**Kick-off: waterproof micro servo**

We are to develop a waterproof micro servo: a position actuator that steers 1/16 scale radio-controlled cars and also works as a joint in small robots. The buyer supplies steering assemblies to a large maker of ready-to-run cars. Supply is renegotiated every year and returns weigh on those talks, so a returned servo must open and close again with ordinary tools. Plan for 30,000 a year.

**What it must do**
- Stall torque of 0.59 N m and 60 degrees in 0.085 s at 8.4 V. The receiver supplies 4.8 to 8.4 V.
- Travel of 180 degrees. Cars crash, so it must survive full stall torque against the end of its travel.
- Hold 1 kg at 20 mm from the axis for as long as asked, in air of 50 °C. We supply the arm.
- Free play at the output of no more than 1.2 degrees.
- Protection to IP67: puddles, mud and washing.
- Mass of no more than 24.5 g with lead and arm.

**What it must fit**
- Mounts for a body of 29.5 x 14 mm, with the underside of the ears 23.8 mm above the bottom face. The ears measure 39.5 mm overall and have 4.6 mm holes 35.7 mm apart.
- No more than 43 mm from the shaft's end to the end of the lead's exit.
- Arms with the 25-tooth spline, 5.9 mm across, held by an M3 centre screw.
- A lead of at least 150 mm with the three-pole receiver plug at 2.54 mm pitch. The command is the usual pulse width.

We have our own machining, gear cutting, press work, plastics moulding and electronics assembly. Outside suppliers cover castings, forgings, extrusions, metal powder parts, rubber, springs, heat treatment, plating, motors and bearings.

The designer's answer:

**1. What the loads come to**

Stall torque at the 20 mm hole is 0.59 / 0.020 = 29.5 N. The lasting load is 1 kg x 9.81 x 0.020 = 0.2 N m. The speed is 60 / 0.085 = 706 degrees a second. Three cases govern: stall in the last gears, stall against the end stop, and heat while holding.

**2. Motor upright, gears on a deck above**

Inside 1.1 mm walls the case is about 27.3 mm long. A lying motor, 15 mm long, and a potentiometer 12.6 mm over its ears would need 27.6 mm before any pinion, and also a right-angle mesh. So the motor stands upright at one end, the potentiometer hangs under the output at the other, and a 1 mm deck carries the gears above both. The board lies flat in the bottom.

**3. A coreless motor and 254 to 1**

At this ratio the rotor's inertia counts 254² = 64,500 times at the output, so I take an ironless winding. The motor is 10 x 15 mm and gives 32,000 rpm unloaded and 4.3 mN m at stall, at 8.4 V.
- Speed: 32,000 / 254 = 126 rpm, or 60 degrees in 0.079 s.
- Torque: 4.3 mN m x 254 = 1.09 N m before losses. The target needs 54 % of it; I expect about 70 % to arrive.

**4. Four spur meshes on two pins**

The 14 mm width limits the output wheel to about 11 mm. Three meshes would need 6.3 to 1 each; a 36-tooth output wheel would then want a pinion of under six teeth. Four meshes, 62/11, 48/12, 31/9 and 36/11, keep every pinion at nine teeth or more.

The second and third meshes share a 6.0 mm centre distance, so two fixed pins carry all three compound gears. Each wheel lies above the one before, and the gears drop in one by one. The far pin falls almost over the motor shaft, so it stands on a hollow hood above the motor pinion, and the second gear is a bell that turns round this hood.

**5. Steel teeth and supported pins**

At stall the output teeth carry 0.59 / 0.0054 = 109 N. Over 2.8 mm of face and module 0.3 that is 130 MPa, or roughly 430 MPa with a form factor of 0.3. Titanium would save mass, but the grade we can get, grade 2, yields at 275 MPa. The third gear is therefore case-hardened 16MnCr5, and the output wheel hardened stainless 420.

The 1.5 mm middle pin sees about 165 N mm. Over its section modulus of 0.33 mm³ that is 500 MPa, which suits hardened bearing steel. Its upper end presses with 106 N. On bare nylon that is 106 / (1.5 x 1.1) = 64 MPa; a 3 mm brass socket, 1.2 mm long, brings it to 29 MPa.

**6. One output shaft in a ball bearing and a bush**

Wheel, spline and stop lug are one piece, so no press fit carries the stall torque. A ball bearing, 6 x 10 x 2.5, carries the shaft above and a solid bronze bush, 3 x 7 x 2, below, with centres 10.2 mm apart. With mesh and arm loads at their worst, the upper bears about 135 N and the lower about 55 N at 0.59 N m. At 70 % efficiency the upper gets 135 x 1.3 = 176 N. The ball bearing's typical static rating is roughly 200 N, to be confirmed with the supplier.

A potentiometer reads the shaft directly. A magnetic sensor would need a second board, because the main board lies 14 mm below the shaft's end. The potentiometer's split shaft springs into a flatted socket and has no play there.

**7. An end stop that spares the nylon**

The lug meets its stop about 3.5 mm from the axis, with 0.59 / 0.0035 = 169 N on some 1.2 mm². That is 140 MPa, too much for wet nylon. A steel ring takes the contact, and its horns lean on two moulded blocks over 1.87 x 1.6 mm, at 56 MPa. The stops lie at about 95 degrees each way; the controller stops at 90. The lug's push lands close to the shaft's lower journal, which takes 169 x 8.15 / 10.2 = 135 N of it, and about 150 N with the tooth force added. A ball bearing of this size is typically rated at roughly 100 N static and might be dented, so the journal runs in the bronze bush, at 150 / (3 x 2) = 25 MPa.

**8. Joints that seal sideways**

Welding would seal the case but prevent repair, so four long screws hold its three parts together. A flat gasket would depend on those corner screws pressing thin walls evenly. Instead each joint has a spigot, with a 0.6 mm cord squeezed to 0.45 mm in a rebate round its foot. The screws stand outside this line and have rings under their heads.

An O-ring seals the shaft with 15 % squeeze. A rubber boot and potting seal the lead. A solid floor in the shaft, 0.85 mm thick, separates the wet M3 hole from the potentiometer's socket.

**9. Current, heat and wires**

Holding 0.2 N m takes 0.2 / 254 = 0.79 mN m, so 0.32 A, and 0.5 W in the 4.75 ohm winding. The heat leaves through an adhesive-filled saddle and a gap pad on the board. The controller folds the drive back when it reckons the winding at 110 °C.

The lead is a ribbon of three 26 AWG cores. Motor and potentiometer wires have slack, so the board can be soldered outside the case.

**10. Making the pieces**

- Case parts: moulded in PA6-GF30 with straight-pull tools. This asks for draft, and for screw holes cored from both ends.
- Output shaft: metal injection moulded with its spline, then hobbed, tapped, hardened and ground on both journals in one set-up. Coring keeps its walls even.
- First and second gear: metal injection moulded, since modules 0.15 and 0.2 are finer than our hobs. They get more backlash, which hardly reaches the output.
- Third gear: hobbed as separate wheel and pinion, because a hob would run into the wheel.
- Stop ring: metal injection moulded and hardened.
- Arm: milled, broached and slit from 6061-T6.
- Boot: moulded in nitrile.
- Pin sockets: turned in brass and knurled, with bores sized to H6.
- Board: FR4, etched and reflowed. Gap pad and label: die cut.
- Bought: motor with pinion, potentiometer, ball bearing, bronze bush, pins, shims, seals, screws and lead.

**11. Assembly and service**

1. Fit socket, far pin, shim, greased lower bush, middle pin and stop ring to the middle case.
2. Bond in the motor from below, its wires already soldered.
3. Drop in the first, second and third gears.
4. Put upper bearing, seal washer and O-ring on the output shaft, the ring over a thimble, and fit the shaft.
5. Add shims, grease and gasket, then lower the top case.
6. Push the potentiometer in from below at mid travel and fix it with two screws.
7. Fit boot and gasket to the cover, thread the lead through, and solder all wires to the board below the open case. Pot the cover's well, draw the cover up to the board and tighten four screws on their rings.
8. Calibrate, leak-test and label.

For service the four screws free the top case and the cover, and the gears come out without unsoldering. Potting binds board, cover and lead together, so these are replaced as one, with five wires to solder anew.

**12. Check against the brief**

- Stall torque: 54 % efficiency is enough and I expect about 70 %; to be tested, with the seal's drag.
- Speed: 0.079 s unloaded against 0.085 s. The margin is small; to be tested with the seal fitted. If drag uses it up, the gear ratio must come down.
- Supply: the motor is wound for 8.4 V, and the logic runs at 3.3 V, 1.5 V below the lowest supply; to be tested with the finished board.
- Travel: 180 degrees. Met.
- Stall on the stop: not yet shown. At 70 % efficiency the motor can push some 30 % harder than reckoned above. The nylon blocks then bear 56 x 1.3 = 73 MPa. Wet PA6-GF30 breaks at roughly 110 MPa at 23 °C but weakens with heat, so its warm strength must be worked out, and the horns' faces enlarged if it falls short. On the lower bush 150 x 1.3 = 195 N over 3 x 2 mm then makes a bearable 33 MPa, where a ball bearing of the same size would carry nearly twice its typical static rating. To be tested, together with crash impact, whose load, rotor inertia included, must be worked out first. The bush costs some friction and play, so speed and free play are to be tested with it.
- Holding 1 kg at 50 °C: 0.5 W in the winding, or 0.67 W at 110 °C, where copper resists a third more. From winding to air that allows 60 / 0.67 = 90 K/W, which is still to be worked out; temperature to be tested.
- Free play: tooth backlash gives about 0.5 degrees. With pin play I estimate 1.0; to be tested. The lower bush's play moves the output teeth by 0.015 x 2.85 / 10.2 = 0.004 mm, which adds less than 0.05 degrees. It depends on bores held to 0.015 mm of play.
- IP67: to be tested. Spigots need 0.03 mm a side, finer than usual moulding, so the tools are cut steel-safe and trimmed.
- Mass: missed. I estimate 25.5 g, in which the bronze bush weighs 0.2 g more than a ball bearing would, plus some 2.5 g for the arm, about 28 g against 24.5 g. Steel gears are a main reason, but their strength is needed. Cutting the lead to 150 mm would win back only some 0.3 of the 3.5 g too many. Before release, samples must be weighed with bush, arm and screws, and the buyer must agree to a limit that covers them, or 3.5 g must come out of the pieces. Until then this stays open.
- Mount: body 29.5 x 14 mm, ears 39.5 mm overall with their undersides at 23.8 mm, 4.6 mm holes at 35.7 mm. Met. The holes break out through the ear tips, since 17.85 + 2.3 exceeds 19.75 mm.
- Height: 36.1 + 2.8 = 38.9 mm against 43. Met.
- Spline and M3 thread: 25 teeth, 5.9 mm across, tapped M3. Met.
- Lead: 180 mm against 150, with the required plug. Met.
- Command: pulses reach the controller by the white core, but the firmware that reads their width must still be written and tested.
- Volume: moulding suits 30,000 a year; cycle times for hobbing, grinding and assembly must be worked out.
- Opening with ordinary tools: met, though the screws form their own threads in nylon and will not bear endless reopening.

design.py (build123d, millimetres) builds the pieces and their assembly, and ends with product, the parts list, where each made piece names the folder of its shop programs. Its other words: bodies: what moves as one, the first standing still; joins: how the copies of a body hold; joints: a tree, each at 0 in the pose drawn; couples: gears, screws, belts and cables; cables: drawn only; order: each copy with the way it comes from, and how far; show: about six seconds of the product at work; stands: false if it is held, hung or bolted down; mounted: what a wall, door or bench holds; beside: lies by the product; in_place: wound, tied or threaded where it sits; yearly: how many are made in a year; spec: the ratings, loads, sizes and flows of such a product; drives: what moves each axis; tools: tool points with their payload; tolerances: datums, sizes and fits that matter, by piece. Part 1 of 2:

FILE: design.py
"""Waterproof micro servo with a coreless motor: 0.59 N m, 0.085 s per 60 degrees, 4.8 to 8.4 V.

Each piece is built upright: z runs from the bottom face to the spline, x along the case, the output end at -x.
"""
import math
from collections import namedtuple

from build123d import *


# Case
LENGTH, WIDTH, CORNER_R = 29.5, 14.0, 1.4
WALL, DRAFT = 1.1, 0.5
SLOPE = math.tan(math.radians(DRAFT))
LOW_SEAM, SEAM, SEAM_BREAK = 2.5, 19.7, 0.1
LOW_LENGTH, LOW_WIDTH = (size - 2 * SLOPE * (SEAM - LOW_SEAM) for size in (LENGTH, WIDTH))
EDGE_R, LEAD_IN, DRILL_POINT = 0.3, 0.2, 0.3
SCREW_X, SCREW_Y = 12.55, 4.7
SCREWS = [(i * SCREW_X, j * SCREW_Y) for i in (-1, 1) for j in (-1, 1)]
SCREW_D, SCREW_LENGTH, HEAD_D, HEAD_H = 1.7, 23.0, 3.2, 1.4  # thread and length
SCREW_HOLE, PILOT_D, PILOT_MOUTH, PILOT_TOP = 1.8, 1.35, 1.72, 25.2
PIN_REACH = (SEAM - LOW_SEAM) / 2  # two core pins meet halfway up each screw's hole

# Top case
EAR_LENGTH, EAR_LOW, EAR_HIGH, EAR_R = 39.5, 23.8, 25.7, 1.5
EAR_PITCH, EAR_HOLE, EAR_SLOT = 35.7, 4.6, 2.8
EJECTOR_D, EJECTOR_X, EJECTOR_Y, MARK_DEPTH = 2.8, 17.5, 4.95, 0.1
LEDGE, HIGH_LEDGE, ROOF, ROOF_WIDTH = 26.4, 28.0, 29.0, 12.7
RAMP_FOOT, RAMP_HEAD, RAMP_R = 1.8, -1.4, 2.0
SLOPE_HEAD, SLOPE_FOOT = 8.7, 13.2
END_HEAD, END_FOOT, ROOF_END, ROOF_END_R = -12.3, 26.2, -13.0, 0.8
BOSS_D, BOSS_TOP, CAP_D, CAP_TOP = 12.8, 30.6, 10.2, 31.6
NOTCHES, NOTCH_W, NOTCH_R, NOTCH_FLOOR = 6, 1.8, 5.6, 29.8
LABEL_X, LABEL_L, LABEL_W, LABEL_T, LABEL_R = 4.8, 5.6, 8.4, 0.1, 0.5

# Bottom cover and boot
RECESS_X, RECESS_Y, RECESS_R, RECESS_DEPTH = 10.0, 2.3, 2.2, 1.35
GATE_X, DIMPLE_D, DIMPLE_DEPTH, GATE_D = 3.6, 2.0, 0.35, 0.8
BOOT_X, BOOT_BASE, BOOT_ROOT, BOOT_TIP = -7.8, (4.0, 6.4), (3.4, 5.8), (2.2, 4.7)
BOOT_STEP, BOOT_END, BOOT_EDGE_R = -1.0, -2.8, 0.2
CORE_D, CORE_PITCH, RIBBON_WEB = 1.3, 1.3, 0.4
FLOOR, WINDOW, WINDOW_R = 1.0, (2.6, 5.0), 0.8
BOOT_FLANGE, BOOT_FLANGE_T, BOOT_SQUEEZE = (3.7, 6.1), 0.9, 0.12
CORE_SQUEEZE, POTTING_END = 0.2, -5.6

# Case joints: a spigot enters the next part's bore. An O-ring round its foot is squeezed sideways, by 25 %, in a rebate at the bore's mouth
GASKET_CORD, GLAND_W, GLAND_H, GLAND_LEAD = 0.6, 0.45, 0.85, 0.1  # the moulds are cut steel-safe here, and trimmed until the parts hold 0.03 a side
SPIGOT_T, SPIGOT_PLAY, SPIGOT_GRIP = 0.8, 0.03, 0.8  # wall, play a side, and the straight length inside the bore
SPIGOT_H = GLAND_H + SPIGOT_GRIP + LEAD_IN
Seam = namedtuple("Seam", "length width z corner")  # corner: from a screw's axis to the spigot
TOP_JOINT, LOW_JOINT = Seam(LENGTH, WIDTH, SEAM, 1.8), Seam(LOW_LENGTH, LOW_WIDTH, LOW_SEAM, 1.9)
SCREW_CORD, SCREW_RING_SEAT, SCREW_RING_DEPTH = 0.4, 2.7, 0.3

# Gear train: 62/11 x 48/12 x 31/9 x 36/11 = 254 to 1. Each wheel lies above the one before, so the gears go in one by one
# Backlash: pinions and wheels lose these shares of a module. The fast meshes get the most, for it hardly reaches the output.
THINNING, CUT_THINNING, MOULDED_THINNING = 0.04, 0.06, 0.26
SHIFT, FINE_SHIFT = 0.45, 0.35
Gear = namedtuple("Gear", "module teeth shift tip thinning angle", defaults=(THINNING, 20))


def stage(module, pinion, wheel, shift, wheel_thinning):
    pair = ((pinion, shift, THINNING), (wheel, -shift, wheel_thinning))
    return [Gear(module, z, x, round(module * (z + 2 + 2 * x), 2), thinning) for z, x, thinning in pair]


def centres(pinion, wheel):
    return pinion.module * (pinion.teeth + wheel.teeth) / 2


def root_d(gear):
    return gear.module * (gear.teeth - 2.5 + 2 * gear.shift)


MOTOR_PINION, WHEEL_1 = stage(0.15, 11, 62, FINE_SHIFT, MOULDED_THINNING)
PINION_1, WHEEL_2 = stage(0.2, 12, 48, FINE_SHIFT, MOULDED_THINNING)
PINION_2, WHEEL_3 = stage(0.3, 9, 31, SHIFT, CUT_THINNING)
PINION_3, OUTPUT = stage(0.3, 11, 36, SHIFT, CUT_THINNING)
PINION_2, OUTPUT = PINION_2._replace(tip=3.5), OUTPUT._replace(tip=11.1)  # topped
OUTPUT_X = -6.7
MIDDLE_X = OUTPUT_X + centres(PINION_3, OUTPUT)
FAR_X = MIDDLE_X + centres(PINION_2, WHEEL_3)
MOTOR_X = MIDDLE_X + centres(MOTOR_PINION, WHEEL_1)
MIDDLE_PIN_D, FAR_PIN_D, PIN_PLAY = 1.5, 1.2, 0.015  # the bores are sized by a burnishing broach, and run greased
MIDDLE_BORE, FAR_BORE = MIDDLE_PIN_D + PIN_PLAY, FAR_PIN_D + PIN_PLAY
END_PLAY, GEAR_GAP, GEAR_ROOM, BREAK = 0.05, 0.15, 0.2, 0.1
SOCKET_D, SOCKET_L, SOCKET_BOSS_D = 3.0, 1.2, 4.8
SOCKET_SEAT_D, KNURL_DEPTH = SOCKET_D - 0.03, 0.15  # the sockets are knurled
Shim = namedtuple("Shim", "bore outside thickness")
GEAR_SHIM, FAR_SHIM, BEARING_SHIM = Shim(1.6, 2.8, 0.1), Shim(1.3, 2.5, 0.1), Shim(6.0, 6.9, 0.15)  # picked from 0.05 to 0.3 thick, to set the end play

# Heights in the gear room
DECK_LOW, DECK = 18.35, 19.35
GEAR_1_Z, GEAR_1_H, WHEEL_1_T = DECK_LOW + SOCKET_L + END_PLAY, 2.0, 0.7
HOOD_D, HOOD_ROOM_D, HOOD_CEILING, FAR_PIN_Z, HOOD_TOP = 4.0, 2.5, 20.45, 20.75, 21.8
GEAR_2_Z, WHEEL_2_T, GEAR_2_TOP = GEAR_1_Z + WHEEL_1_T + GEAR_GAP, 0.9, 26.5
BELL_D, BELL_BORE, BELL_CEILING, BELL_TOP = 5.8, 4.4, HOOD_TOP + FAR_SHIM.thickness, 22.5
GEAR_3_Z, WHEEL_3_Z, WHEEL_3_T, STACK_TOP = GEAR_1_Z + GEAR_1_H + END_PLAY, BELL_TOP + GEAR_GAP, 1.4, 27.0
GEAR_3_H, HUB_D, HUB_L = STACK_TOP - GEAR_3_Z, 2.7, WHEEL_3_Z - GEAR_3_Z
STUB_D, STUB_END, STUB_PRESS, BROACH_PILOT = 3.6, HUB_L + WHEEL_3_T, 0.02, 2.85  # the third pinion's teeth, turned down, key into its wheel
TOP_SOCKET, FAR_SOCKET = STACK_TOP + END_PLAY + GEAR_SHIM.thickness, GEAR_2_TOP + END_PLAY + FAR_SHIM.thickness
MIDDLE_PIN_L, FAR_PIN_L = 9.9, 7.0
MOTOR_PINION_L, MOTOR_PINION_PRESS = 1.3, 0.01
MOTOR_PINION_Z = GEAR_1_Z + WHEEL_1_T - MOTOR_PINION_L
GEAR_CEILING, CEILING, FAR_ROOM_W, OUTPUT_ROOM_D = 25.4, 27.85, 10.4, 11.35

# Output shaft, in one piece with its wheel
SPLINE = Gear(0.22, 25, 0.6, 5.9, angle=30)  # 25-tooth servo spline, 5.9 across
SPLINE_LOW, SHAFT_TOP, SHAFT_END_D, SHAFT_CHAMFER = 31.7, 36.1, 5.0, 0.7
THREAD_D, THREAD_DEPTH, TAP_DRILL, TAP_DRILL_DEPTH = 3.0, 5.5, 2.5, 6.8  # M3 for the arm's centre screw
Bearing = namedtuple("Bearing", "bore outside width inner_ring", defaults=(None,))
UPPER, LOWER = Bearing(6.0, 10.0, 2.5, 7.0), Bearing(3.0, 7.0, 2.0)  # MR106, and a solid bronze bush that stands the push of the hard stop
UPPER_Z, LOWER_Z, RELIEF = 27.2, 17.25, 0.2
UPPER_TOP, LOWER_TOP, LOWER_FLOOR = UPPER_Z + UPPER.width, LOWER_Z + LOWER.width, LOWER_Z - BEARING_SHIM.thickness
OUTPUT_LOW = WHEEL_3_Z + WHEEL_3_T + GEAR_GAP
NECK_D, COLLAR_D = 4.1, 6.8  # the neck passes the first and the third wheel
RIM_BORE, WEB_T, CORED_D, CORED_FLOOR = 7.9, 0.8, 2.2, 23.6  # wheel and shaft are cored, for even walls and less mass
LOWER_SEAT_D, UPPER_SEAT_D = LOWER.outside - 0.012, UPPER.outside - 0.012  # N7
UPPER_RELIEF_D, LOWER_BOSS_D, LOWER_BOSS_Z = 8.8, 9.2, 16.1
SHAFT_CORD, SEAL_D, SEAL_TOP, LIP_D = 1.0, 7.7, 31.2, 6.3  # 15 % squeeze
SEAL_WASHER = Shim(6.05, 7.6, 0.2)  # the gland's inner wall

# Hard stop: a lug under the output wheel meets the horns of a steel ring, which bear on two blocks of the deck
TRAVEL, STOP_ANGLE = 90, 95  # each way: the controller's limit and the hard stop
STOP_W, STOP_TIP, STOP_ROOT_R = 1.8, 4.0, 0.5
HORN_END, HORN_GAP, RING_H, BLOCK_L, BOND = 2.0, 6.2, 1.6, 4.0, 0.1  # each block stands square behind the lug's tip

# Motor, potentiometer and board
MOTOR_D, MOTOR_L, NOSE_D, NOSE_L, MOTOR_SHAFT_D = 10.0, 15.0, 3.4, 0.5, 0.8  # the nose is a push fit in the deck
MOTOR_Z = DECK_LOW - MOTOR_L
MOTOR_PLAY, SADDLE_LOW, SADDLE_L, RIB_T = 0.04, 6.5, 3.6, 1.0
TAB_Y, TAB_Z, TAB_REACH = 3.0, 6.0, 4.9
CAN_WALL, MAGNET_D, CUP_D, CUP_BORE, CUP_L = 0.5, 7.0, 8.6, 7.4, 11.0
POT_SIZE, POT_H, POT_FACE, POT_COLLAR_D, POT_COLLAR_L, POT_PLAY = 7.0, 3.0, 14.4, 3.2, 2.4, 0.05
POT_EAR_PITCH, POT_EAR_W, POT_EAR_T, POT_EAR_HOLE = 10.0, 2.6, 0.8, 1.5
POT_SEAT_W, POT_SEAT_D = 3.4, 5.2
POT_SHAFT_D, POT_TIP, POT_FLAT_L, POT_SLIT, POT_SLIT_L = 1.5, 22.45, 3.8, 0.25, 5.6
KEY_D, KEY_FLAT, KEY_RAMP, KEY_TOP = 1.52, 0.4, (20.9, 21.4), 22.75  # a round pilot, then a ramp up to the flat
KEY_GRIP = 0.08  # the split tip is sprung together by this, and has no play
POT_PIN_X, POT_PIN_PITCH, POT_PIN_L = -2.8, 1.8, 1.0
POT_SCREWS = [OUTPUT_X + side * POT_EAR_PITCH / 2 for side in (-1, 1)]
POT_SCREW_D, POT_SCREW_L, POT_HEAD_D, POT_HEAD_H, POT_PILOT_D, POT_PILOT_L = 1.4, 3.5, 2.7, 1.15, 1.1, 3.3
BOARD_L, BOARD_W, BOARD_T, BOARD_Z, BOARD_CHAMFER = 24.0, 9.6, 0.8, 2.15, 3.5
BOARD_TOP, BOARD_LEDGE = BOARD_Z + BOARD_T, 0.6
BOARD_RIB_PITCH, BOARD_RIB_Y, SHORT = 2.8, 3.85, 0.15  # the ribs stop short of board and spigot
LEAD_PADS = [(BOOT_X, k * CORE_PITCH) for k in (-1, 0, 1)]  # ground, supply, signal
POT_PADS = [(-10.0, k * POT_PIN_PITCH) for k in (-1, 0, 1)]
MOTOR_PADS = [(-2.2, k * 1.75) for k in (-1, 1)]
LEAD_HOLE, WIRE_HOLE, WIRE_D, WIRE_BEND, LOOP_X = 0.7, 0.6, 0.7, 2.2, -2.4
PAD_D, PAD_T = 9.0, 0.5

# Arm
ARM_HOLES, ARM_TIP_R, ARM_ROOT_W, ARM_NECK_X, ARM_NECK_W = (16.0, 20.0), 3.2, 7.6, 14.0, 5.6
ARM_HUB_D, ARM_H, ARM_LOW, ARM_STEP_X, ARM_BLEND_R = 9.6, 6.0, 1.8, 5.0, 3.0
LUG_END, LUG_W, SLIT_W, CLAMP_X, ARM_CHAMFER = 8.6, 6.4, 0.8, 6.5, 0.3
ARM_BORE_D, ARM_BORE_DEPTH = 6.0, 1.2
ARM_PILOT_D, ARM_PILOT_DEPTH, ARM_SPLINE_DEPTH, ARM_CENTRE_HOLE = 5.4, 3.9, 3.6, 3.2
CLAMP_D, CLAMP_HOLE, CLAMP_L, CLAMP_Z = 2.0, 2.2, 6.0, ARM_H / 2  # M2
CENTRE_SCREW_L, CENTRE_HEAD_D, CENTRE_HEAD_H = 6.0, 5.6, 2.4
PLUG = (14.0, 7.9, 2.6)  # JR receiver plug, three sockets at 2.54
PLUG_PITCH = 2.54
ARM_AT, CENTRE_SCREW_AT, PLUG_AT = (-46.0, 43.0, 0.0), (-40.0, 52.0, CENTRE_HEAD_H), (-53.0, 22.0, PLUG[2] / 2)

OUTPUT_AXIS = Axis((OUTPUT_X, 0, 0), (0, 0, 1))
UP = (Align.CENTER, Align.CENTER, Align.MIN)
DOWN = (Align.CENTER, Align.CENTER, Align.MAX)


def level(z):
    return Plane.XY.offset(z)


def polar(radius, degrees):
    return (radius * math.cos(math.radians(degrees)), radius * math.sin(math.radians(degrees)))


def octagon(length, width, corner, grow=0.0, z=0.0):
    """The inside outline of the case: its corners are cut off at a distance from the screws."""
    x, y = length / 2 + grow, width / 2 + grow
    reach = SCREW_X + SCREW_Y - (corner - grow) * math.sqrt(2)
    with BuildSketch(level(z)) as outline:
        Rectangle(2 * x, 2 * y)
        chamfer(outline.vertices(), x + y - reach)
        fillet(outline.vertices(), max(1.0 + grow, 0.4))
    return outline.sketch


def spigot_outline(joint, grow=0.0, z=0.0):
    inset = 2 * (WALL + SPIGOT_PLAY)
    return octagon(joint.length - inset, joint.width - inset, joint.corner, grow, z)


def well_outline(grow=0.0, z=0.0):
    """The room under the board, inside its ledge."""
    return spigot_outline(LOW_JOINT, grow - SPIGOT_T - BOARD_LEDGE, z)


def spigot(joint):
    """Still solid, with its lead-in"""
    with BuildPart() as plug:
        extrude(spigot_outline(joint, z=joint.z), amount=SPIGOT_H)
        chamfer(plug.edges().group_by(Axis.Z)[-1], LEAD_IN)
    return plug.part


def gland(joint):
    """The gasket's rebate, with a lead-in at its mouth"""
    with BuildPart() as rebate:
        extrude(spigot_outline(joint, GLAND_W + GLAND_LEAD, joint.z - GLAND_LEAD), amount=2 * GLAND_LEAD)
        chamfer(rebate.edges().group_by(Axis.Z)[-1], GLAND_LEAD)
        extrude(rebate.faces().sort_by(Axis.Z)[-1], amount=GLAND_H - GLAND_LEAD)
        split(bisect_by=level(joint.z))
    return rebate.part


def flank(gear):
    """Radius and half angle of a tooth at its root, and at the foot, middle and tip of its involute."""
    pitch, angle = gear.module * gear.teeth / 2, math.radians(gear.angle)
    base, root = pitch * math.cos(angle), root_d(gear) / 2
    half = (math.pi / 2 + 2 * gear.shift * math.tan(angle) - gear.thinning) / gear.teeth + math.tan(angle) - angle
    foot = max(base, root)
    radii = (foot, (foot + gear.tip / 2) / 2, gear.tip / 2)
    curve = [(r, math.degrees(half - math.tan(math.acos(base / r)) + math.acos(base / r))) for r in radii]
    return [(root, curve[0][1]), *curve]


def toothed(gear, z=0.0):
    """An involute gear's outline, with a tooth on +x."""
    root, foot, middle, tip = flank(gear)
    step = 360 / gear.teeth
    with BuildSketch(level(z)) as outline:
        with BuildLine():
            for centre in (k * step for k in range(gear.teeth)):
                for side in (-1, 1):
                    points = [polar(r, centre + side * half) for r, half in (root, foot, middle, tip)]
                    if foot[0] > root[0]:
                        Line(points[:2])
                    ThreePointArc(points[1:])
                CenterArc((0, 0), tip[0], centre - tip[1], 2 * tip[1])
                CenterArc((0, 0), root[0], centre + root[1], step - 2 * root[1])
        make_face()
    return outline.sketch


def tooth_gaps(gear, z):
    with BuildSketch(level(z)) as gaps:
        Circle(gear.tip / 2 + 0.5)
        add(toothed(gear._replace(tip=gear.tip + 0.01)), mode=Mode.SUBTRACT)
    return gaps.sketch


def turned(profile, x=0.0):
    """A half section for a revolve about the upright axis at x, from (diameter, z) points."""
    with BuildSketch(Plane.XZ) as section:
        Polygon(*[(x + d / 2, z) for d, z in profile], align=None)
    return section.sketch


def star(count, side_points):
    """A broach's corners: the (radius, half angle) points of one flank, mirrored and repeated round the axis."""
    return [polar(r, k * 360 / count + side * half) for k in range(count) for side in (-1, 1) for r, half in side_points[::-side]]


def key_corners():
    """The toothed hole of the third wheel, which grips the stub teeth of its pinion."""
    return star(PINION_3.teeth, flank(PINION_3._replace(tip=STUB_D - STUB_PRESS, thinning=THINNING + STUB_PRESS / PINION_3.module)))


def arm_spline_corners():
    root, foot, middle, tip = flank(SPLINE._replace(tip=SPLINE.tip + 0.06, thinning=-0.1))
    return star(SPLINE.teeth, [foot, tip])


def top_rim(part):
    """The edges between a part's walls and the faces that look upward."""
    tops = part.faces().filter_by(lambda face: face.normal_at().Z > 0.3)
    walls = part.faces().filter_by(lambda face: abs(face.normal_at().Z) < 0.3)
    return tops.edges().filter_by(lambda edge: edge in walls.edges())


def top_case_skin():
    shrink = 2 * SLOPE * (EAR_LOW - SEAM)
    with BuildPart() as shoulders:
        with BuildSketch(level(EAR_LOW)):
            RectangleRounded(LENGTH, WIDTH - shrink, CORNER_R)
        extrude(amount=ROOF - EAR_LOW, taper=DRAFT)
        with BuildSketch(Plane.XZ) as view:
            Polygon((-LENGTH / 2, SEAM), (LENGTH / 2, SEAM), (LENGTH / 2, LEDGE), (RAMP_FOOT, LEDGE), (RAMP_HEAD, HIGH_LEDGE),
                    (END_HEAD, HIGH_LEDGE), (-LENGTH / 2, END_FOOT), align=None)
            fillet(view.vertices().filter_by_position(Axis.X, END_HEAD, RAMP_FOOT), RAMP_R)
        extrude(amount=WIDTH, both=True, mode=Mode.INTERSECT)
        fillet(top_rim(shoulders), EDGE_R)
    with BuildPart() as roof:
        with BuildSketch(level(ROOF)), Locations((ROOF_END, 0)):
            RectangleRounded(LENGTH, ROOF_WIDTH, ROOF_END_R, align=(Align.MIN, Align.CENTER))
        extrude(amount=EAR_HIGH - ROOF, taper=-1)
        with BuildSketch(Plane.XZ) as view:
            Polygon((SLOPE_HEAD, ROOF), (0, ROOF), (0, BOSS_TOP), (LENGTH, BOSS_TOP), (LENGTH, EAR_LOW), (SLOPE_FOOT, EAR_LOW), (SLOPE_FOOT, LEDGE), align=None)
            fillet(view.vertices().filter_by_position(Axis.X, 1, SLOPE_HEAD), RAMP_R)
        extrude(amount=WIDTH, both=True, mode=Mode.SUBTRACT)
        fillet(top_rim(roof).filter_by_position(Axis.Z, LEDGE + 0.1, ROOF), EDGE_R)
    with BuildPart() as boss:
        with BuildSketch(level(BOSS_TOP)):
            Circle(BOSS_D / 2)
        extrude(amount=LEDGE - BOSS_TOP, taper=-2)
        with BuildSketch(level(BOSS_TOP)):
            Circle(CAP_D / 2)
        extrude(amount=CAP_TOP - BOSS_TOP, taper=2)
        fillet([boss.edges().filter_by(GeomType.CIRCLE).group_by(Axis.Z)[k].sort_by(SortBy.RADIUS)[-1] for k in (1, 2)], EDGE_R)
        with BuildSketch(level(NOTCH_FLOOR)), PolarLocations(NOTCH_R + 1.5, NOTCHES):
            RectangleRounded(3, NOTCH_W, 0.5)
        extrude(amount=BOSS_TOP - NOTCH_FLOOR, mode=Mode.SUBTRACT)
    with BuildPart() as skin:
        with BuildSketch(level(SEAM)):
            RectangleRounded(EAR_LENGTH + shrink, WIDTH, EAR_R)
        extrude(amount=EAR_HIGH - SEAM, taper=DRAFT)
        fillet(skin.edges().group_by(Axis.Z)[-1], EDGE_R)
        add([shoulders.part, roof.part])
        with Locations((OUTPUT_X, 0)):
            add(boss.part)
        with Locations((0, 0, EAR_LOW)), GridLocations(LENGTH - 2 * CORNER_R + 10, 0, 2, 1):
            Box(10, 2 * WIDTH, 10, align=DOWN, mode=Mode.SUBTRACT)
        with BuildSketch(level(EAR_LOW)):
            RectangleRounded(LENGTH, WIDTH - 2 * shrink, CORNER_R)
        extrude(amount=SEAM - EAR_LOW, taper=DRAFT)
        with BuildSketch(level(EAR_LOW)):
            with GridLocations(EAR_PITCH, 0, 2, 1):
                Circle(EAR_HOLE / 2)
            with GridLocations(EAR_LENGTH, 0, 2, 1):
                Rectangle(EAR_HOLE, EAR_SLOT)
        extrude(amount=EAR_HIGH - EAR_LOW, mode=Mode.SUBTRACT)
        with Locations((0, 0, EAR_LOW)), GridLocations(2 * EJECTOR_X, 2 * EJECTOR_Y, 2, 2):
            Cylinder(EJECTOR_D / 2, MARK_DEPTH, align=UP, mode=Mode.SUBTRACT)
        with BuildSketch(level(ROOF)), Locations((LABEL_X, 0)):
            RectangleRounded(LABEL_L + 0.2, LABEL_W + 0.2, LABEL_R + 0.1)
        extrude(amount=-LABEL_T, mode=Mode.SUBTRACT)
    return skin.part


def top_case_room():
    """The gear room, with the seats of bearing, shaft ring and pin sockets"""
    with BuildPart() as far_room:
        with BuildSketch(level(GEAR_CEILING)):
            add(octagon(LENGTH - 4 * WALL - 2, FAR_ROOM_W, TOP_JOINT.corner + 0.6))
            split(bisect_by=Plane.YZ.offset(OUTPUT_X))
        extrude(amount=CEILING - GEAR_CEILING)
        split(bisect_by=Plane((SLOPE_HEAD + 0.2, 0, CEILING), z_dir=(LEDGE - ROOF, 0, SLOPE_HEAD - SLOPE_FOOT)))
        # A beam across the roof ties the middle socket to the bearing's seat.
        with Locations((MIDDLE_X + SOCKET_BOSS_D / 2, 0, UPPER_Z)):
            Box(LENGTH, WIDTH, CEILING - UPPER_Z, align=(Align.MAX, Align.CENTER, Align.MIN), mode=Mode.SUBTRACT)
        with Locations((FAR_X, 0, FAR_SOCKET + END_PLAY)):
            Cylinder(SOCKET_BOSS_D / 2, SOCKET_L, align=UP, mode=Mode.SUBTRACT)
    with BuildPart() as room:
        extrude(spigot_outline(TOP_JOINT, SPIGOT_PLAY, SEAM), amount=GEAR_CEILING - SEAM)
        draft(room.faces().filter_by(Plane.XY, reverse=True), level(SEAM), DRAFT)
        add([far_room.part, gland(TOP_JOINT)])
        mouth = UPPER_TOP + BREAK
        revolve(turned([(0, GEAR_CEILING), (OUTPUT_ROOM_D, GEAR_CEILING), (OUTPUT_ROOM_D, UPPER_Z), (UPPER_SEAT_D + 2 * LEAD_IN, UPPER_Z),
                        (UPPER_SEAT_D, UPPER_Z + LEAD_IN), (UPPER_SEAT_D, UPPER_TOP), (UPPER_RELIEF_D, UPPER_TOP), (UPPER_RELIEF_D, mouth),
                        (SEAL_D + 2 * LEAD_IN, mouth), (SEAL_D, mouth + 1.5 * LEAD_IN), (SEAL_D, SEAL_TOP), (LIP_D, SEAL_TOP), (LIP_D, CAP_TOP), (0, CAP_TOP)],
                       OUTPUT_X), OUTPUT_AXIS)
        with Locations((MIDDLE_X, 0, TOP_SOCKET), (FAR_X, 0, FAR_SOCKET)):
            Cylinder(SOCKET_SEAT_D / 2, SOCKET_L, align=UP)
        # The screws form their threads above the gasket's rebate.
        with Locations(*[(x, y, SEAM) for x, y in SCREWS]):
            Cone(PILOT_D / 2 + 0.03, PILOT_D / 2 - 0.03, PILOT_TOP - SEAM, align=UP)
            Cylinder(PILOT_MOUTH / 2, GLAND_H, align=UP)
        with Locations(*[(x, y, SEAM + GLAND_H) for x, y in SCREWS]):
            Cone(PILOT_MOUTH / 2, PILOT_D / 2, LEAD_IN, align=UP)
    return room.part


def make_top_case():
    with BuildPart() as case:
        add(top_case_skin())
        add(top_case_room(), mode=Mode.SUBTRACT)
    return case.part


def middle_case_skin():
    with BuildPart() as hood:
        with BuildSketch(level(DECK)):
            with Locations((FAR_X, 0)):
                Circle(HOOD_D / 2)
            with Locations((MIDDLE_X, 0)):
                Circle(WHEEL_1.tip / 2 + GEAR_GAP, mode=Mode.SUBTRACT)
        extrude(amount=HOOD_TOP - DECK, taper=DRAFT)
    with BuildPart() as skin:
        with BuildSketch(level(SEAM)):
            RectangleRounded(LENGTH, WIDTH, CORNER_R)
        extrude(amount=LOW_SEAM - SEAM, taper=DRAFT)
        chamfer(skin.edges().group_by(Axis.Z)[0] + skin.edges().group_by(Axis.Z)[-1], SEAM_BREAK)
        add(spigot(TOP_JOINT))
        with Locations(*[(x, y, SEAM) for x, y in SCREWS]):
            Cone(SCREW_HOLE / 2, SCREW_HOLE / 2 + SLOPE * PIN_REACH, PIN_REACH, align=DOWN, mode=Mode.SUBTRACT)
        # Deck, with the far pin's hood over the motor pinion, the stop ring's blocks and the lower bearing's seat
        extrude(spigot_outline(TOP_JOINT, -SPIGOT_T, DECK), amount=SEAM + SPIGOT_H - DECK, mode=Mode.SUBTRACT)
        with Locations((FAR_X, 0, GEAR_2_Z - GEAR_ROOM)):  # room for the second wheel
            Cylinder(WHEEL_2.tip / 2 + GEAR_ROOM, SPIGOT_H, align=UP, mode=Mode.SUBTRACT)
        add(hood.part)
        with BuildSketch(level(DECK)):
            with Locations((OUTPUT_X + HORN_END + BOND, 0)):
                Rectangle(BLOCK_L, WIDTH - 2 * WALL - SPIGOT_T, align=(Align.MIN, Align.CENTER))
            with Locations((MIDDLE_X, 0)):
                Circle(WHEEL_1.tip / 2 + GEAR_ROOM, mode=Mode.SUBTRACT)
            with Locations((OUTPUT_X, 0)):
                Circle(LOWER_SEAT_D / 2 + LEAD_IN, mode=Mode.SUBTRACT)
        extrude(amount=SEAM + SPIGOT_H - DECK)
        revolve(turned([(0, LOWER_FLOOR), (LOWER_SEAT_D, LOWER_FLOOR), (LOWER_SEAT_D, DECK - LEAD_IN), (LOWER_SEAT_D + 2 * LEAD_IN, DECK), (0, DECK)], OUTPUT_X),
                OUTPUT_AXIS, mode=Mode.SUBTRACT)
        with Locations((MIDDLE_X, 0, DECK_LOW)):
            Cylinder(SOCKET_SEAT_D / 2, SOCKET_L, align=UP, mode=Mode.SUBTRACT)
        with Locations((FAR_X, 0, FAR_PIN_Z)):
            Cylinder(FAR_PIN_D / 2, HOOD_TOP - FAR_PIN_Z, align=UP, mode=Mode.SUBTRACT)
    return skin.part


def middle_case_room():
    """The room for motor, potentiometer and board, and the screws' holes"""
    with BuildPart() as seats:
        # The motor's saddle and end rib carry its heat to the walls.
        for x, size in ((MOTOR_X, (SADDLE_L, WIDTH)), (MOTOR_X + MOTOR_D / 2 + 1, (6, RIB_T))):
            with BuildSketch(level(DECK_LOW)), Locations((x, 0)):
                Rectangle(*size)
            extrude(amount=SADDLE_LOW - DECK_LOW, taper=DRAFT)
        # The potentiometer's seat runs under the lower bearing's boss, from the end wall to the motor.
        with BuildSketch(level(DECK_LOW)):
            with Locations((-LENGTH / 2, 0)):
                Rectangle(MOTOR_X + LENGTH / 2, POT_SEAT_W, align=(Align.MIN, Align.CENTER))
            with Locations((OUTPUT_X, 0)):
                Circle(POT_SEAT_D / 2)
        extrude(amount=POT_FACE - DECK_LOW, taper=DRAFT)
        with Locations((OUTPUT_X, 0, DECK_LOW)):
            Cylinder(LOWER_BOSS_D / 2, DECK_LOW - LOWER_BOSS_Z, align=DOWN)
        with Locations((MOTOR_X, 0, DECK_LOW)):
            radius = (MOTOR_D + MOTOR_PLAY) / 2
            Cone(radius + SLOPE * (DECK_LOW - SADDLE_LOW), radius, DECK_LOW - SADDLE_LOW, align=DOWN, mode=Mode.SUBTRACT)
    with BuildPart() as ribs:
        # Four ribs stiffen the walls, and their feet reach into the cover's spigot to keep the board on its ledge.
        with BuildSketch(level(DECK_LOW)), Locations((OUTPUT_X, 0)), GridLocations(BOARD_RIB_PITCH, 2 * BOARD_RIB_Y + 3, 2, 2):
            Rectangle(RIB_T, 3)
        extrude(amount=BOARD_TOP + SHORT - DECK_LOW, taper=DRAFT)
        with Locations((OUTPUT_X, 0, LOW_SEAM)), GridLocations(0, BOARD_W + 3, 1, 2):
            Box(POT_SIZE, 3, SPIGOT_H + SHORT, align=UP, mode=Mode.SUBTRACT)
    with BuildPart() as room:
        extrude(spigot_outline(LOW_JOINT, SPIGOT_PLAY, LOW_SEAM), amount=DECK_LOW - LOW_SEAM)
        draft(room.faces().filter_by(Plane.XY, reverse=True), level(LOW_SEAM), DRAFT)
        add(gland(LOW_JOINT))
        add([seats.part, ribs.part], mode=Mode.SUBTRACT)
        with Locations((MOTOR_X, 0, DECK_LOW)):
            Cylinder(NOSE_D / 2, NOSE_L + END_PLAY, align=UP)
            Cylinder(HOOD_ROOM_D / 2, HOOD_CEILING - DECK_LOW, align=UP)
        with Locations((OUTPUT_X, 0, POT_FACE)):
            Cylinder((POT_COLLAR_D + POT_PLAY) / 2, LOWER_FLOOR - POT_FACE, align=UP)
            Cone(POT_COLLAR_D / 2 + LEAD_IN, POT_COLLAR_D / 2, LEAD_IN, align=UP)
        with Locations(*[(x, 0, POT_FACE) for x in POT_SCREWS]):
            Cone(POT_PILOT_D / 2 + 0.02, POT_PILOT_D / 2 - 0.02, POT_PILOT_L, align=UP)
        with Locations(*[(x, y, LOW_SEAM) for x, y in SCREWS]):
            Cone(SCREW_HOLE / 2 + SLOPE * PIN_REACH, SCREW_HOLE / 2, PIN_REACH, align=UP)
    return room.part


def make_middle_case():
    with BuildPart() as case:
        add(middle_case_skin())
        add(middle_case_room(), mode=Mode.SUBTRACT)
    return case.part


def make_bottom_cover():
    with BuildPart() as cover:
        with BuildSketch(level(LOW_SEAM)):
            RectangleRounded(LOW_LENGTH, LOW_WIDTH, CORNER_R - SLOPE * (SEAM - LOW_SEAM))
        extrude(amount=-LOW_SEAM, taper=DRAFT)
        with BuildSketch(level(RECESS_DEPTH)), GridLocations(2 * RECESS_X + 10, 2 * RECESS_Y + 10, 2, 2):
            RectangleRounded(10, 10, RECESS_R)
        extrude(amount=-RECESS_DEPTH, taper=-1, mode=Mode.SUBTRACT)
        fillet(cover.edges().group_by(Axis.Z)[0], EDGE_R)
        add(spigot(LOW_JOINT))
        # The board lies on a ledge, inside the spigot
        extrude(spigot_outline(LOW_JOINT, -SPIGOT_T, BOARD_Z), amount=LOW_SEAM + SPIGOT_H - BOARD_Z, mode=Mode.SUBTRACT)
        chamfer(cover.faces().sort_by(Axis.Z)[-1].inner_wires()[0].edges(), GLAND_LEAD)
        with Locations((MOTOR_X, 0, MOTOR_Z - LEAD_IN)):  # room for the motor's end
            Cylinder(MOTOR_D / 2 + BREAK, SPIGOT_H, align=UP, mode=Mode.SUBTRACT)
        extrude(well_outline(z=FLOOR), amount=BOARD_Z - FLOOR, mode=Mode.SUBTRACT)
        with Locations(*[(x, y, RECESS_DEPTH) for x, y in SCREWS]):
            Cylinder(SCREW_HOLE / 2, LOW_SEAM - RECESS_DEPTH, align=UP, mode=Mode.SUBTRACT)
            Cylinder(SCREW_RING_SEAT / 2, SCREW_RING_DEPTH, align=UP, mode=Mode.SUBTRACT)
        with BuildSketch(), Locations((BOOT_X, 0)):
            RectangleRounded(*WINDOW, WINDOW_R)
        extrude(amount=FLOOR, mode=Mode.SUBTRACT)
        with BuildSketch(), Locations((GATE_X, 0)):
            Circle(DIMPLE_D / 2)
            Circle(GATE_D / 2, mode=Mode.SUBTRACT)
        extrude(amount=DIMPLE_DEPTH, mode=Mode.SUBTRACT)
    return cover.part


def boot_skin():
    with BuildPart() as boot:
        with BuildSketch(level(BOOT_SQUEEZE / 2)):
            RectangleRounded(*BOOT_BASE, EDGE_R)
        extrude(amount=BOOT_STEP - BOOT_SQUEEZE / 2)
        fillet(boot.edges().group_by(Axis.Z)[0], BOOT_EDGE_R)
        for z, size in ((BOOT_STEP, BOOT_ROOT), (BOOT_END, BOOT_TIP)):
            with BuildSketch(level(z)):
                RectangleRounded(*size, EDGE_R)
        loft()
        fillet(boot.edges().group_by(Axis.Z)[0], BOOT_EDGE_R)
        # Neck and inner flange, tight in the cover's window
        with BuildSketch():
            RectangleRounded(*(size + 2 * BOOT_SQUEEZE for size in WINDOW), WINDOW_R + BOOT_SQUEEZE)
        extrude(amount=FLOOR)
        with BuildSketch(level(FLOOR - BOOT_SQUEEZE / 2)):
            RectangleRounded(*BOOT_FLANGE, 1.4)
        extrude(amount=BOOT_FLANGE_T)
    return boot.part


def ribbon_section(z, squeeze=CORE_SQUEEZE):
    """The lead's three cores and their web. The boot's passage is smaller all round, and reaches into the grooves."""
    with BuildSketch(level(z)) as ribbon:
        with GridLocations(0, CORE_PITCH, 1, 3):
            Circle((CORE_D - squeeze) / 2)
        Rectangle(RIBBON_WEB - squeeze / 2, 2 * CORE_PITCH)
    return ribbon.sketch


def make_boot():
    with BuildPart() as boot:
        add(boot_skin())
        extrude(ribbon_section(BOOT_END), amount=BOARD_Z - BOOT_END, mode=Mode.SUBTRACT)
    return boot.part


def cored(z):
    """A point on the blind, drafted hole that is moulded down the output shaft"""
    return (CORED_D + 2 * SLOPE * (z - UPPER_Z), z)


def output_blank():
    """The output shaft before its wheel is hobbed."""
    with BuildPart() as shaft:
        with BuildSketch(level(OUTPUT_LOW)) as neck:  # with the stop lug
            Circle(STOP_TIP)
            Rectangle(STOP_TIP, STOP_W, align=(Align.MIN, Align.CENTER), mode=Mode.INTERSECT)
            Circle(NECK_D / 2)
            fillet(neck.vertices().filter_by_position(Axis.X, 0, NECK_D / 2), STOP_ROOT_R)
        extrude(amount=LOWER_TOP - OUTPUT_LOW, taper=DRAFT)
        lug_low = DECK + GEAR_ROOM
        revolve(turned([(NECK_D + 0.2, LOWER_TOP), (OUTPUT.tip, LOWER_TOP), (OUTPUT.tip, lug_low), (NECK_D + 0.2, lug_low)]), mode=Mode.SUBTRACT)
        revolve(turned([(0, LOWER_Z), (LOWER.bore - 2 * BREAK, LOWER_Z), (LOWER.bore, LOWER_Z + LEAD_IN), (LOWER.bore, LOWER_TOP), (0, LOWER_TOP)]))
        revolve(turned([
            (0, OUTPUT_LOW), (OUTPUT.tip, OUTPUT_LOW), (OUTPUT.tip, STACK_TOP), (COLLAR_D, STACK_TOP), (COLLAR_D, UPPER_Z), (UPPER.bore, UPPER_Z),
            (UPPER.bore, SPLINE_LOW - LEAD_IN), (SPLINE.tip, SPLINE_LOW), (SPLINE.tip, SHAFT_TOP - SHAFT_CHAMFER), (SHAFT_END_D, SHAFT_TOP), (0, SHAFT_TOP)]))
        with BuildSketch(level(OUTPUT_LOW)):
            Circle(RIM_BORE / 2)
            add(neck.sketch_local, mode=Mode.SUBTRACT)
        extrude(amount=STACK_TOP - WEB_T - OUTPUT_LOW, mode=Mode.SUBTRACT)
        revolve(turned([
            (0, SHAFT_TOP), (THREAD_D + 2 * LEAD_IN, SHAFT_TOP), (THREAD_D, SHAFT_TOP - LEAD_IN), (THREAD_D, SHAFT_TOP - THREAD_DEPTH),
            (TAP_DRILL, SHAFT_TOP - THREAD_DEPTH), (TAP_DRILL, SHAFT_TOP - TAP_DRILL_DEPTH), cored(SHAFT_TOP - TAP_DRILL_DEPTH - BREAK),
            cored(CORED_FLOOR), (0, CORED_FLOOR)]), mode=Mode.SUBTRACT)
        extrude(tooth_gaps(SPLINE, SPLINE_LOW), amount=SHAFT_TOP - SPLINE_LOW, mode=Mode.SUBTRACT)
        add(pot_socket(), mode=Mode.SUBTRACT)
    return shaft.part


def pot_socket():
    """Takes the potentiometer's shaft one way only"""
    with BuildPart() as socket:
        revolve(turned([(0, LOWER_Z), (KEY_D + 2 * BREAK, LOWER_Z), (KEY_D, LOWER_Z + LEAD_IN), (KEY_D, KEY_TOP), (0, KEY_TOP)]))
        with BuildSketch(Plane.XZ):
            Polygon((KEY_D / 2 + BREAK, KEY_RAMP[0] - BREAK), (KEY_D / 2 + BREAK, KEY_TOP), (KEY_FLAT, KEY_TOP), (KEY_FLAT, KEY_RAMP[1]), align=None)
        extrude(amount=KEY_D, both=True, mode=Mode.SUBTRACT)
    return socket.part


def make_output_shaft():
    with BuildPart() as shaft:
        add(output_blank())
        extrude(tooth_gaps(OUTPUT, OUTPUT_LOW), amount=STACK_TOP - OUTPUT_LOW, mode=Mode.SUBTRACT)
    return shaft.part


def make_stop_ring():
    """Keyed by the case's spigot. The lug's track ends at two faces that lie along the lug's sides"""
    heel = STOP_W / 2 / math.sin(math.radians(STOP_ANGLE))
    ends = [(heel + x, y) for x, y in (polar(WIDTH, 180 + side * STOP_ANGLE) for side in (-1, 1))]
    with BuildSketch() as track:
        Circle(STOP_TIP + GEAR_ROOM)
        Polygon((heel, 0), ends[1], (WIDTH, 0), ends[0], align=None, mode=Mode.SUBTRACT)
        fillet(track.vertices().filter_by_position(Axis.X, heel + 0.1, WIDTH), GEAR_ROOM)
    with BuildPart() as ring:
        with BuildSketch():
            with Locations((-OUTPUT_X, 0)):
                add(spigot_outline(TOP_JOINT, -SPIGOT_T - BOND))
            split(bisect_by=Plane.YZ.offset(HORN_END), keep=Keep.BOTTOM)
            add(track.sketch, mode=Mode.SUBTRACT)
            Rectangle(WIDTH, HORN_GAP, align=(Align.MIN, Align.CENTER), mode=Mode.SUBTRACT)
        extrude(amount=RING_H)
    return ring.part




def make_first_gear():
    with BuildPart() as gear:
        extrude(toothed(WHEEL_1), amount=WHEEL_1_T)
        extrude(toothed(PINION_1, WHEEL_1_T), amount=GEAR_1_H - WHEEL_1_T)
        Hole(MIDDLE_BORE / 2)
        chamfer(gear.faces().sort_by(Axis.Z)[0].inner_wires()[0].edges(), BREAK)
    return gear.part


def make_second_gear():
    """A low bell over the hood. Its pinion runs on past the mesh, so that the load falls in the middle of the bore"""
    crown, ceiling = BELL_TOP - GEAR_2_Z, BELL_CEILING - GEAR_2_Z
    with BuildPart() as gear:
        extrude(toothed(WHEEL_2), amount=WHEEL_2_T)
        revolve(turned([(0, WHEEL_2_T), (BELL_D + 0.2, WHEEL_2_T), (BELL_D, crown - LEAD_IN), (BELL_D - 2 * LEAD_IN, crown), (0, crown)]))
        extrude(toothed(PINION_2, crown), amount=GEAR_2_TOP - BELL_TOP)
        revolve(turned([(0, 0), (BELL_BORE + 0.1, 0), (BELL_BORE, ceiling), (FAR_BORE + 2 * BREAK, ceiling), (0, ceiling + FAR_BORE / 2 + BREAK)]), mode=Mode.SUBTRACT)
        Hole(FAR_BORE / 2)
    return gear.part


def third_pinion_profile():
    """Hub, stub and blank of the teeth."""
    return [(HUB_D - 2 * BREAK, 0), (HUB_D, BREAK), (HUB_D, HUB_L), (STUB_D - 2 * BREAK, HUB_L), (STUB_D, HUB_L + BREAK), (STUB_D, STUB_END), (PINION_3.tip, STUB_END)]


def make_third_pinion():
    with BuildPart() as pinion:
        revolve(turned([*third_pinion_profile(), (PINION_3.tip, GEAR_3_H), (MIDDLE_BORE, GEAR_3_H), (MIDDLE_BORE, BREAK), (MIDDLE_BORE + 2 * BREAK, 0)]))
        extrude(tooth_gaps(PINION_3, 0), amount=GEAR_3_H, mode=Mode.SUBTRACT)
    return pinion.part


def make_third_wheel():
    with BuildPart() as wheel:
        with BuildSketch():
            add(toothed(WHEEL_3))
            Polygon(*key_corners(), align=None, mode=Mode.SUBTRACT)
        extrude(amount=WHEEL_3_T)
    return wheel.part


def socket_for(pin_d):
    """The pin enters at z = 0"""
    with BuildPart() as socket:
        Cylinder(SOCKET_D / 2, SOCKET_L, align=UP)
        chamfer(socket.edges().filter_by(GeomType.CIRCLE), BREAK)
        Hole(pin_d / 2)
        chamfer(socket.faces().sort_by(Axis.Z)[0].inner_wires()[0].edges(), BREAK)
    return socket.part


def make_pin_socket():
    return socket_for(MIDDLE_PIN_D)


def make_far_socket():
    return socket_for(FAR_PIN_D)


def board_corners():
    x, y = BOARD_L / 2, BOARD_W / 2
    quarter = [(x, y - BOARD_CHAMFER), (x - BOARD_CHAMFER, y)]
    return [(i * u, j * v) for i, j in ((1, 1), (-1, 1), (-1, -1), (1, -1)) for u, v in quarter[::i * j]]


def make_board():
    with BuildPart() as board:
        with BuildSketch():
            Polygon(*board_corners(), align=None)
            with Locations(*LEAD_PADS):
                Circle(LEAD_HOLE / 2, mode=Mode.SUBTRACT)
            with Locations(*POT_PADS, *MOTOR_PADS):
                Circle(WIRE_HOLE / 2, mode=Mode.SUBTRACT)
        extrude(amount=BOARD_T)
    return board.part


def make_pad():
    with BuildPart() as pad:
        Cylinder(PAD_D / 2, PAD_T, align=UP)
    return pad.part


def make_label():
    with BuildPart() as label:
        with BuildSketch():
            RectangleRounded(LABEL_L, LABEL_W, LABEL_R)
        extrude(amount=LABEL_T)
    return label.part


def arm_outline():
    """Lever toward +x, clamp lugs toward -x."""
    side = [(0, ARM_ROOT_W / 2), (ARM_NECK_X, ARM_NECK_W / 2), (ARM_HOLES[0], ARM_TIP_R), (ARM_HOLES[1], ARM_TIP_R)]
    with BuildSketch() as outline:
        Polygon(*[(x, -y) for x, y in side], *side[::-1], align=None)
        with Locations((ARM_HOLES[1], 0)):
            Circle(ARM_TIP_R)
        Circle(ARM_HUB_D / 2)
        Rectangle(LUG_END, LUG_W, align=(Align.MAX, Align.CENTER))
        fillet(outline.vertices().filter_by_position(Axis.X, -ARM_HUB_D / 2, ARM_HOLES[0] + 1), ARM_BLEND_R)
    return outline.sketch

def make_arm():
    with BuildPart() as arm:
        extrude(arm_outline(), amount=ARM_H)
        with Locations((ARM_STEP_X, 0)):
            Box(ARM_HOLES[-1], 2 * ARM_HUB_D, ARM_LOW, align=(Align.MIN, Align.CENTER, Align.MIN), mode=Mode.SUBTRACT)
        with Locations((0, 0, ARM_H)):
            CounterBoreHole(ARM_CENTRE_HOLE / 2, ARM_BORE_D / 2, ARM_BORE_DEPTH)
        chamfer(arm.edges().group_by(Axis.Z)[-1], ARM_CHAMFER)
        with Locations(*[(x, 0, ARM_H) for x in ARM_HOLES]):
            Hole(THREAD_D / 2)
        Cylinder(ARM_PILOT_D / 2, ARM_PILOT_DEPTH, align=UP, mode=Mode.SUBTRACT)
        with BuildSketch():
            Polygon(*arm_spline_corners(), align=None)
        extrude(amount=ARM_SPLINE_DEPTH, mode=Mode.SUBTRACT)
        Box(LUG_END, SLIT_W, ARM_H, align=(Align.MAX, Align.CENTER, Align.MIN), mode=Mode.SUBTRACT)
        with BuildSketch(Plane.YZ):  # the slit's edges are chamfered like the others
            mouth = SLIT_W / 2 + ARM_CHAMFER
            Polygon((-mouth, ARM_H), (0, ARM_H - mouth), (mouth, ARM_H), align=None)
        extrude(amount=-LUG_END, mode=Mode.SUBTRACT)
        for d, side in ((CLAMP_D, 1), (CLAMP_HOLE, -1)):
            with BuildSketch(Plane.XZ), Locations((-CLAMP_X, CLAMP_Z)):
                Circle(d / 2)
            extrude(amount=-side * ARM_HUB_D, mode=Mode.SUBTRACT)
    return arm.part


# Bought parts


def cross_screw(d, length, head_d, head_h):
    with BuildPart() as screw:
        Cylinder(head_d / 2, head_h, align=UP)
        fillet(screw.edges().sort_by(Axis.Z)[-1], head_h / 2)
        revolve(turned([(0, 0), (0, -length), (0.6 * d, -length), (d, -length + 0.4 * d), (d, 0)]))
        for turn in (0, 90):
            with BuildSketch(Plane.XZ.rotated((0, 0, turn))):
                Polygon((-0.7 * d, head_h), (-0.25 * d, head_h / 4), (0.25 * d, head_h / 4), (0.7 * d, head_h), align=None)
            extrude(amount=0.2 * d, both=True, mode=Mode.SUBTRACT)
        with Locations((0, 0, head_h)):
            Cone(0.1 * d, 0.45 * d, 0.75 * head_h, align=DOWN, mode=Mode.SUBTRACT)
    return screw.part


def make_case_screw():
    return cross_screw(SCREW_D, SCREW_LENGTH, HEAD_D, HEAD_H)


def make_pot_screw():
    return cross_screw(POT_SCREW_D, POT_SCREW_L, POT_HEAD_D, POT_HEAD_H)


def make_centre_screw():
    return cross_screw(THREAD_D, CENTRE_SCREW_L, CENTRE_HEAD_D, CENTRE_HEAD_H)


def make_clamp_screw():
    with BuildPart() as screw:
        Cylinder(0.95 * CLAMP_D, CLAMP_D, align=UP)
        Cylinder(CLAMP_D / 2, CLAMP_L, align=DOWN)
        with BuildSketch(level(CLAMP_D)):
            RegularPolygon(0.75, 6, major_radius=False)
        extrude(amount=-1, mode=Mode.SUBTRACT)
    return screw.part


def make_pin(d, length):
    with BuildPart() as pin:
        Cylinder(d / 2, length, align=UP)
        chamfer(pin.edges().filter_by(GeomType.CIRCLE), BREAK)
    return pin.part


def make_shim(size):
    with BuildPart() as shim:
        Cylinder(size.outside / 2, size.thickness, align=UP)
        Hole(size.bore / 2)
    return shim.part


def make_o_ring(bore, cord):
    with BuildPart() as ring:
        Torus((bore + cord) / 2, cord / 2)
    return ring.part


def make_gasket(joint):
    """An O-ring as it lies, stretched round a spigot, its middle at z = 0"""
    path = spigot_outline(joint, GLAND_W / 2).face().outer_wire()
    with BuildPart() as gasket:
        with BuildSketch(Plane(path @ 0, z_dir=path % 0)):
            Circle(GASKET_CORD / 2)
        sweep(path=path)
    return gasket.part


def make_potting():
    """Fills the cover's well round the boot's flange, the lead's cores and their solder joints"""
    with BuildPart() as potting:
        extrude(well_outline(z=FLOOR), amount=BOARD_Z - FLOOR)
        split(bisect_by=Plane.YZ.offset(POTTING_END), keep=Keep.BOTTOM)
        with Locations((BOOT_X, 0)):
            add([boot_skin(), extrude(ribbon_section(FLOOR, 0), amount=BOARD_Z, mode=Mode.PRIVATE)], mode=Mode.SUBTRACT)
    return potting.part


def make_inner_ring(bearing):
    with BuildPart() as ring:
        Cylinder(bearing.inner_ring / 2, bearing.width, align=UP)
        Hole(bearing.bore / 2)
        chamfer(ring.edges().filter_by(GeomType.CIRCLE).group_by(SortBy.RADIUS)[0], BREAK)
    return ring.part


def make_outer_ring(bearing):
    race, web, top = bearing.outside - (bearing.inner_ring - bearing.bore), bearing.inner_ring + 0.1, bearing.width
    with BuildPart() as ring:
        revolve(turned([(race, 0), (bearing.outside - 0.2, 0), (bearing.outside, 0.1), (bearing.outside, top - 0.1), (bearing.outside - 0.2, top),
                        (race, top), (race, top - RELIEF), (web, top - RELIEF), (web, RELIEF), (race, RELIEF)]))
    return ring.part


def make_lower_bush():
    with BuildPart() as bush:
        Cylinder(LOWER.outside / 2, LOWER.width, align=UP)
        Hole((LOWER.bore + PIN_PLAY) / 2)
        chamfer(bush.edges().filter_by(GeomType.CIRCLE), BREAK)
    return bush.part


def make_motor_can():
    """The front face is at z = 0"""
    with BuildPart() as can:
        Cylinder(MOTOR_D / 2, MOTOR_L, align=DOWN)
        fillet(can.edges().filter_by(GeomType.CIRCLE), EDGE_R)
        Cylinder(NOSE_D / 2, NOSE_L, align=UP)
        chamfer(can.edges().sort_by(Axis.Z)[-1], BREAK)
        # The magnet stands on the front plate, inside the winding's room.
        bore, back = MOTOR_D - 2 * CAN_WALL, -1 - CUP_L
        revolve(turned([(0, NOSE_L), (MOTOR_SHAFT_D + 0.04, NOSE_L), (MOTOR_SHAFT_D + 0.04, back + 1.2), (MAGNET_D, back + 1.2), (MAGNET_D, -0.8), (bore, -0.8),
                        (bore, back - 0.2), (MOTOR_SHAFT_D + 0.04, back - 0.2), (MOTOR_SHAFT_D + 0.04, 1 - MOTOR_L), (0, 1 - MOTOR_L)]), mode=Mode.SUBTRACT)
        with Locations((0, 0, TAB_Z - DECK_LOW)), GridLocations(0, 2 * TAB_Y, 1, 2):
            Box(TAB_REACH, 1.0, 0.3, align=(Align.MAX, Align.CENTER, Align.CENTER))
    return can.part


def make_motor_rotor():
    """Shaft, hub and the ironless cup of the winding"""
    tip, back, tail = MOTOR_PINION_Z + MOTOR_PINION_L - DECK_LOW, -1 - CUP_L, 1 + END_PLAY - MOTOR_L
    with BuildPart() as rotor:
        revolve(turned([(0, tip), (MOTOR_SHAFT_D - 0.2, tip), (MOTOR_SHAFT_D, tip - 0.1), (MOTOR_SHAFT_D, back + 1), (CUP_BORE, back + 1), (CUP_BORE, -1), (CUP_D, -1),
                        (CUP_D, back), (MOTOR_SHAFT_D, back), (MOTOR_SHAFT_D, tail), (0, tail)]))
    return rotor.part


def make_motor_pinion():
    with BuildPart() as pinion:
        extrude(toothed(MOTOR_PINION), amount=MOTOR_PINION_L)
        Hole((MOTOR_SHAFT_D - MOTOR_PINION_PRESS) / 2)
    return pinion.part


def make_pot_body():
    """The mounting face is at z = 0"""
    with BuildPart() as body:
        with BuildSketch():
            RectangleRounded(POT_SIZE, POT_SIZE, 1.0)
        extrude(amount=-POT_H)
        with BuildSketch():
            SlotCenterToCenter(POT_EAR_PITCH, POT_EAR_W)
            with GridLocations(POT_EAR_PITCH, 0, 2, 1):
                Circle(POT_EAR_HOLE / 2, mode=Mode.SUBTRACT)
        extrude(amount=-POT_EAR_T)
        Cylinder(POT_COLLAR_D / 2, POT_COLLAR_L, align=UP)
        with Locations((0, 0, POT_COLLAR_L)):
            Hole(POT_SHAFT_D / 2 + 0.02, POT_COLLAR_L + POT_H - 1)
        with Locations((POT_PIN_X, 0, -POT_H)), GridLocations(0, POT_PIN_PITCH, 1, 3):
            Box(0.3, 0.8, POT_PIN_L, align=DOWN)
    return body.part


def make_pot_shaft():
    top, foot, flat = POT_TIP - POT_FACE, 1 + END_PLAY - POT_H, KEY_FLAT + KEY_GRIP
    with BuildPart() as shaft:
        with BuildSketch(level(foot)):
            Circle(POT_SHAFT_D / 2)
        extrude(amount=top - foot)
        with Locations((flat, 0, top)):
            Box(POT_SHAFT_D, POT_SHAFT_D, POT_FLAT_L, align=(Align.MIN, Align.CENTER, Align.MAX), mode=Mode.SUBTRACT)
        chamfer(shaft.edges().group_by(Axis.Z)[-1], LEAD_IN)
        with Locations(((flat - POT_SHAFT_D / 2) / 2, 0, top)):
            Box(POT_SLIT, POT_SHAFT_D, POT_SLIT_L, align=DOWN, mode=Mode.SUBTRACT)
    return shaft.part


def make_plug():
    """The lead enters at x = 0; two bevels key it"""
    with BuildPart() as plug:
        Box(*PLUG, align=(Align.MIN, Align.CENTER, Align.CENTER))
        chamfer(plug.edges().filter_by(Axis.X).group_by(Axis.Z)[-1], 0.6)
        with BuildSketch(Plane.YZ.offset(PLUG[0])), GridLocations(PLUG_PITCH, 0, 3, 1):
            Rectangle(1.0, 1.0)
        extrude(amount=-6, mode=Mode.SUBTRACT)
        with BuildSketch(Plane.YZ), GridLocations(PLUG_PITCH, 0, 3, 1):
            Rectangle(1.6, 1.6)
        extrude(amount=3, mode=Mode.SUBTRACT)
    return plug.part


LYING = Location((0, 0, WIDTH / 2), (-90, 0, 0))


def place(x, y, z, turn=0.0, flipped=False):
    return LYING * Pos(x, y, z) * Rot(0, 0, turn) * Rot(180 if flipped else 0, 0, 0)


def point(x, y, z):
    return [x, z, WIDTH / 2 - y]


def way(x, y, z):
    return [x, z, -y]


def driven(wheel_turn, wheel, pinion, direction):
    """The turn at which a pinion, lying in that direction from a wheel, meshes with it."""
    return direction + 180 + 180 / pinion.teeth - (wheel_turn - direction) * wheel.teeth / pinion.teeth


OUTPUT_TURN = 180
TURN_3 = driven(OUTPUT_TURN, OUTPUT, PINION_3, 0)
TURN_2 = driven(TURN_3, WHEEL_3, PINION_2, 0)
TURN_1 = driven(TURN_2, WHEEL_2, PINION_1, 180)
MOTOR_TURN = driven(TURN_1, WHEEL_1, MOTOR_PINION, 0)

if __name__ == "__main__":
    socket, case_screw, screw_ring = make_pin_socket(), make_case_screw(), make_o_ring(SCREW_D, SCREW_CORD)
    far_shim, pot_screw = make_shim(FAR_SHIM), make_pot_screw()
    assembly = Compound(children=[
        LYING * make_middle_case(),  # Middle case-1
        LYING * make_top_case(),  # Top case-1
        LYING * make_bottom_cover(),  # Bottom cover-1
        place(BOOT_X, 0, 0) * make_boot(),  # Cable boot-1
        place(LABEL_X, 0, ROOF - LABEL_T) * make_label(),  # Label-1
        *[place(x, y, RECESS_DEPTH, 45, flipped=True) * case_screw for x, y in SCREWS],  # Case screw
        *[place(x, y, RECESS_DEPTH + SCREW_RING_DEPTH / 2) * screw_ring for x, y in SCREWS],  # Screw ring
        place(0, 0, SEAM + GLAND_H / 2) * make_gasket(TOP_JOINT),  # Top gasket-1
        place(0, 0, LOW_SEAM + GLAND_H / 2) * make_gasket(LOW_JOINT),  # Bottom gasket-1
        LYING * make_potting(),  # Lead potting-1
        place(OUTPUT_X, 0, SEAL_TOP - SHAFT_CORD / 2) * make_o_ring(UPPER.bore, SHAFT_CORD),  # Shaft ring-1
        place(OUTPUT_X, 0, UPPER_TOP) * make_shim(SEAL_WASHER),  # Seal washer-1
        place(OUTPUT_X, 0, 0, OUTPUT_TURN) * make_output_shaft(),  # Output shaft-1
        place(OUTPUT_X, 0, DECK + BOND) * make_stop_ring(),  # Stop ring-1
        place(OUTPUT_X, 0, UPPER_Z) * make_inner_ring(UPPER),  # Upper bearing inner ring-1
        place(OUTPUT_X, 0, UPPER_Z) * make_outer_ring(UPPER),  # Upper bearing outer ring-1
        place(OUTPUT_X, 0, LOWER_Z) * make_lower_bush(),  # Lower bush-1
        place(OUTPUT_X, 0, LOWER_FLOOR) * make_shim(BEARING_SHIM),  # Bearing shim-1
        place(MIDDLE_X, 0, STACK_TOP + END_PLAY) * make_shim(GEAR_SHIM),  # Gear shim-1
        *[place(FAR_X, 0, z) * far_shim for z in (HOOD_TOP, GEAR_2_TOP + END_PLAY)],  # Far shim
        place(MIDDLE_X, 0, DECK_LOW + SOCKET_L, flipped=True) * socket,  # Pin socket-1
        place(MIDDLE_X, 0, TOP_SOCKET) * socket,  # Pin socket-2
        place(FAR_X, 0, FAR_SOCKET) * make_far_socket(),  # Far socket-1
        place(MIDDLE_X, 0, DECK_LOW) * make_pin(MIDDLE_PIN_D, MIDDLE_PIN_L),  # Middle pin-1
        place(FAR_X, 0, FAR_PIN_Z) * make_pin(FAR_PIN_D, FAR_PIN_L),  # Far pin-1
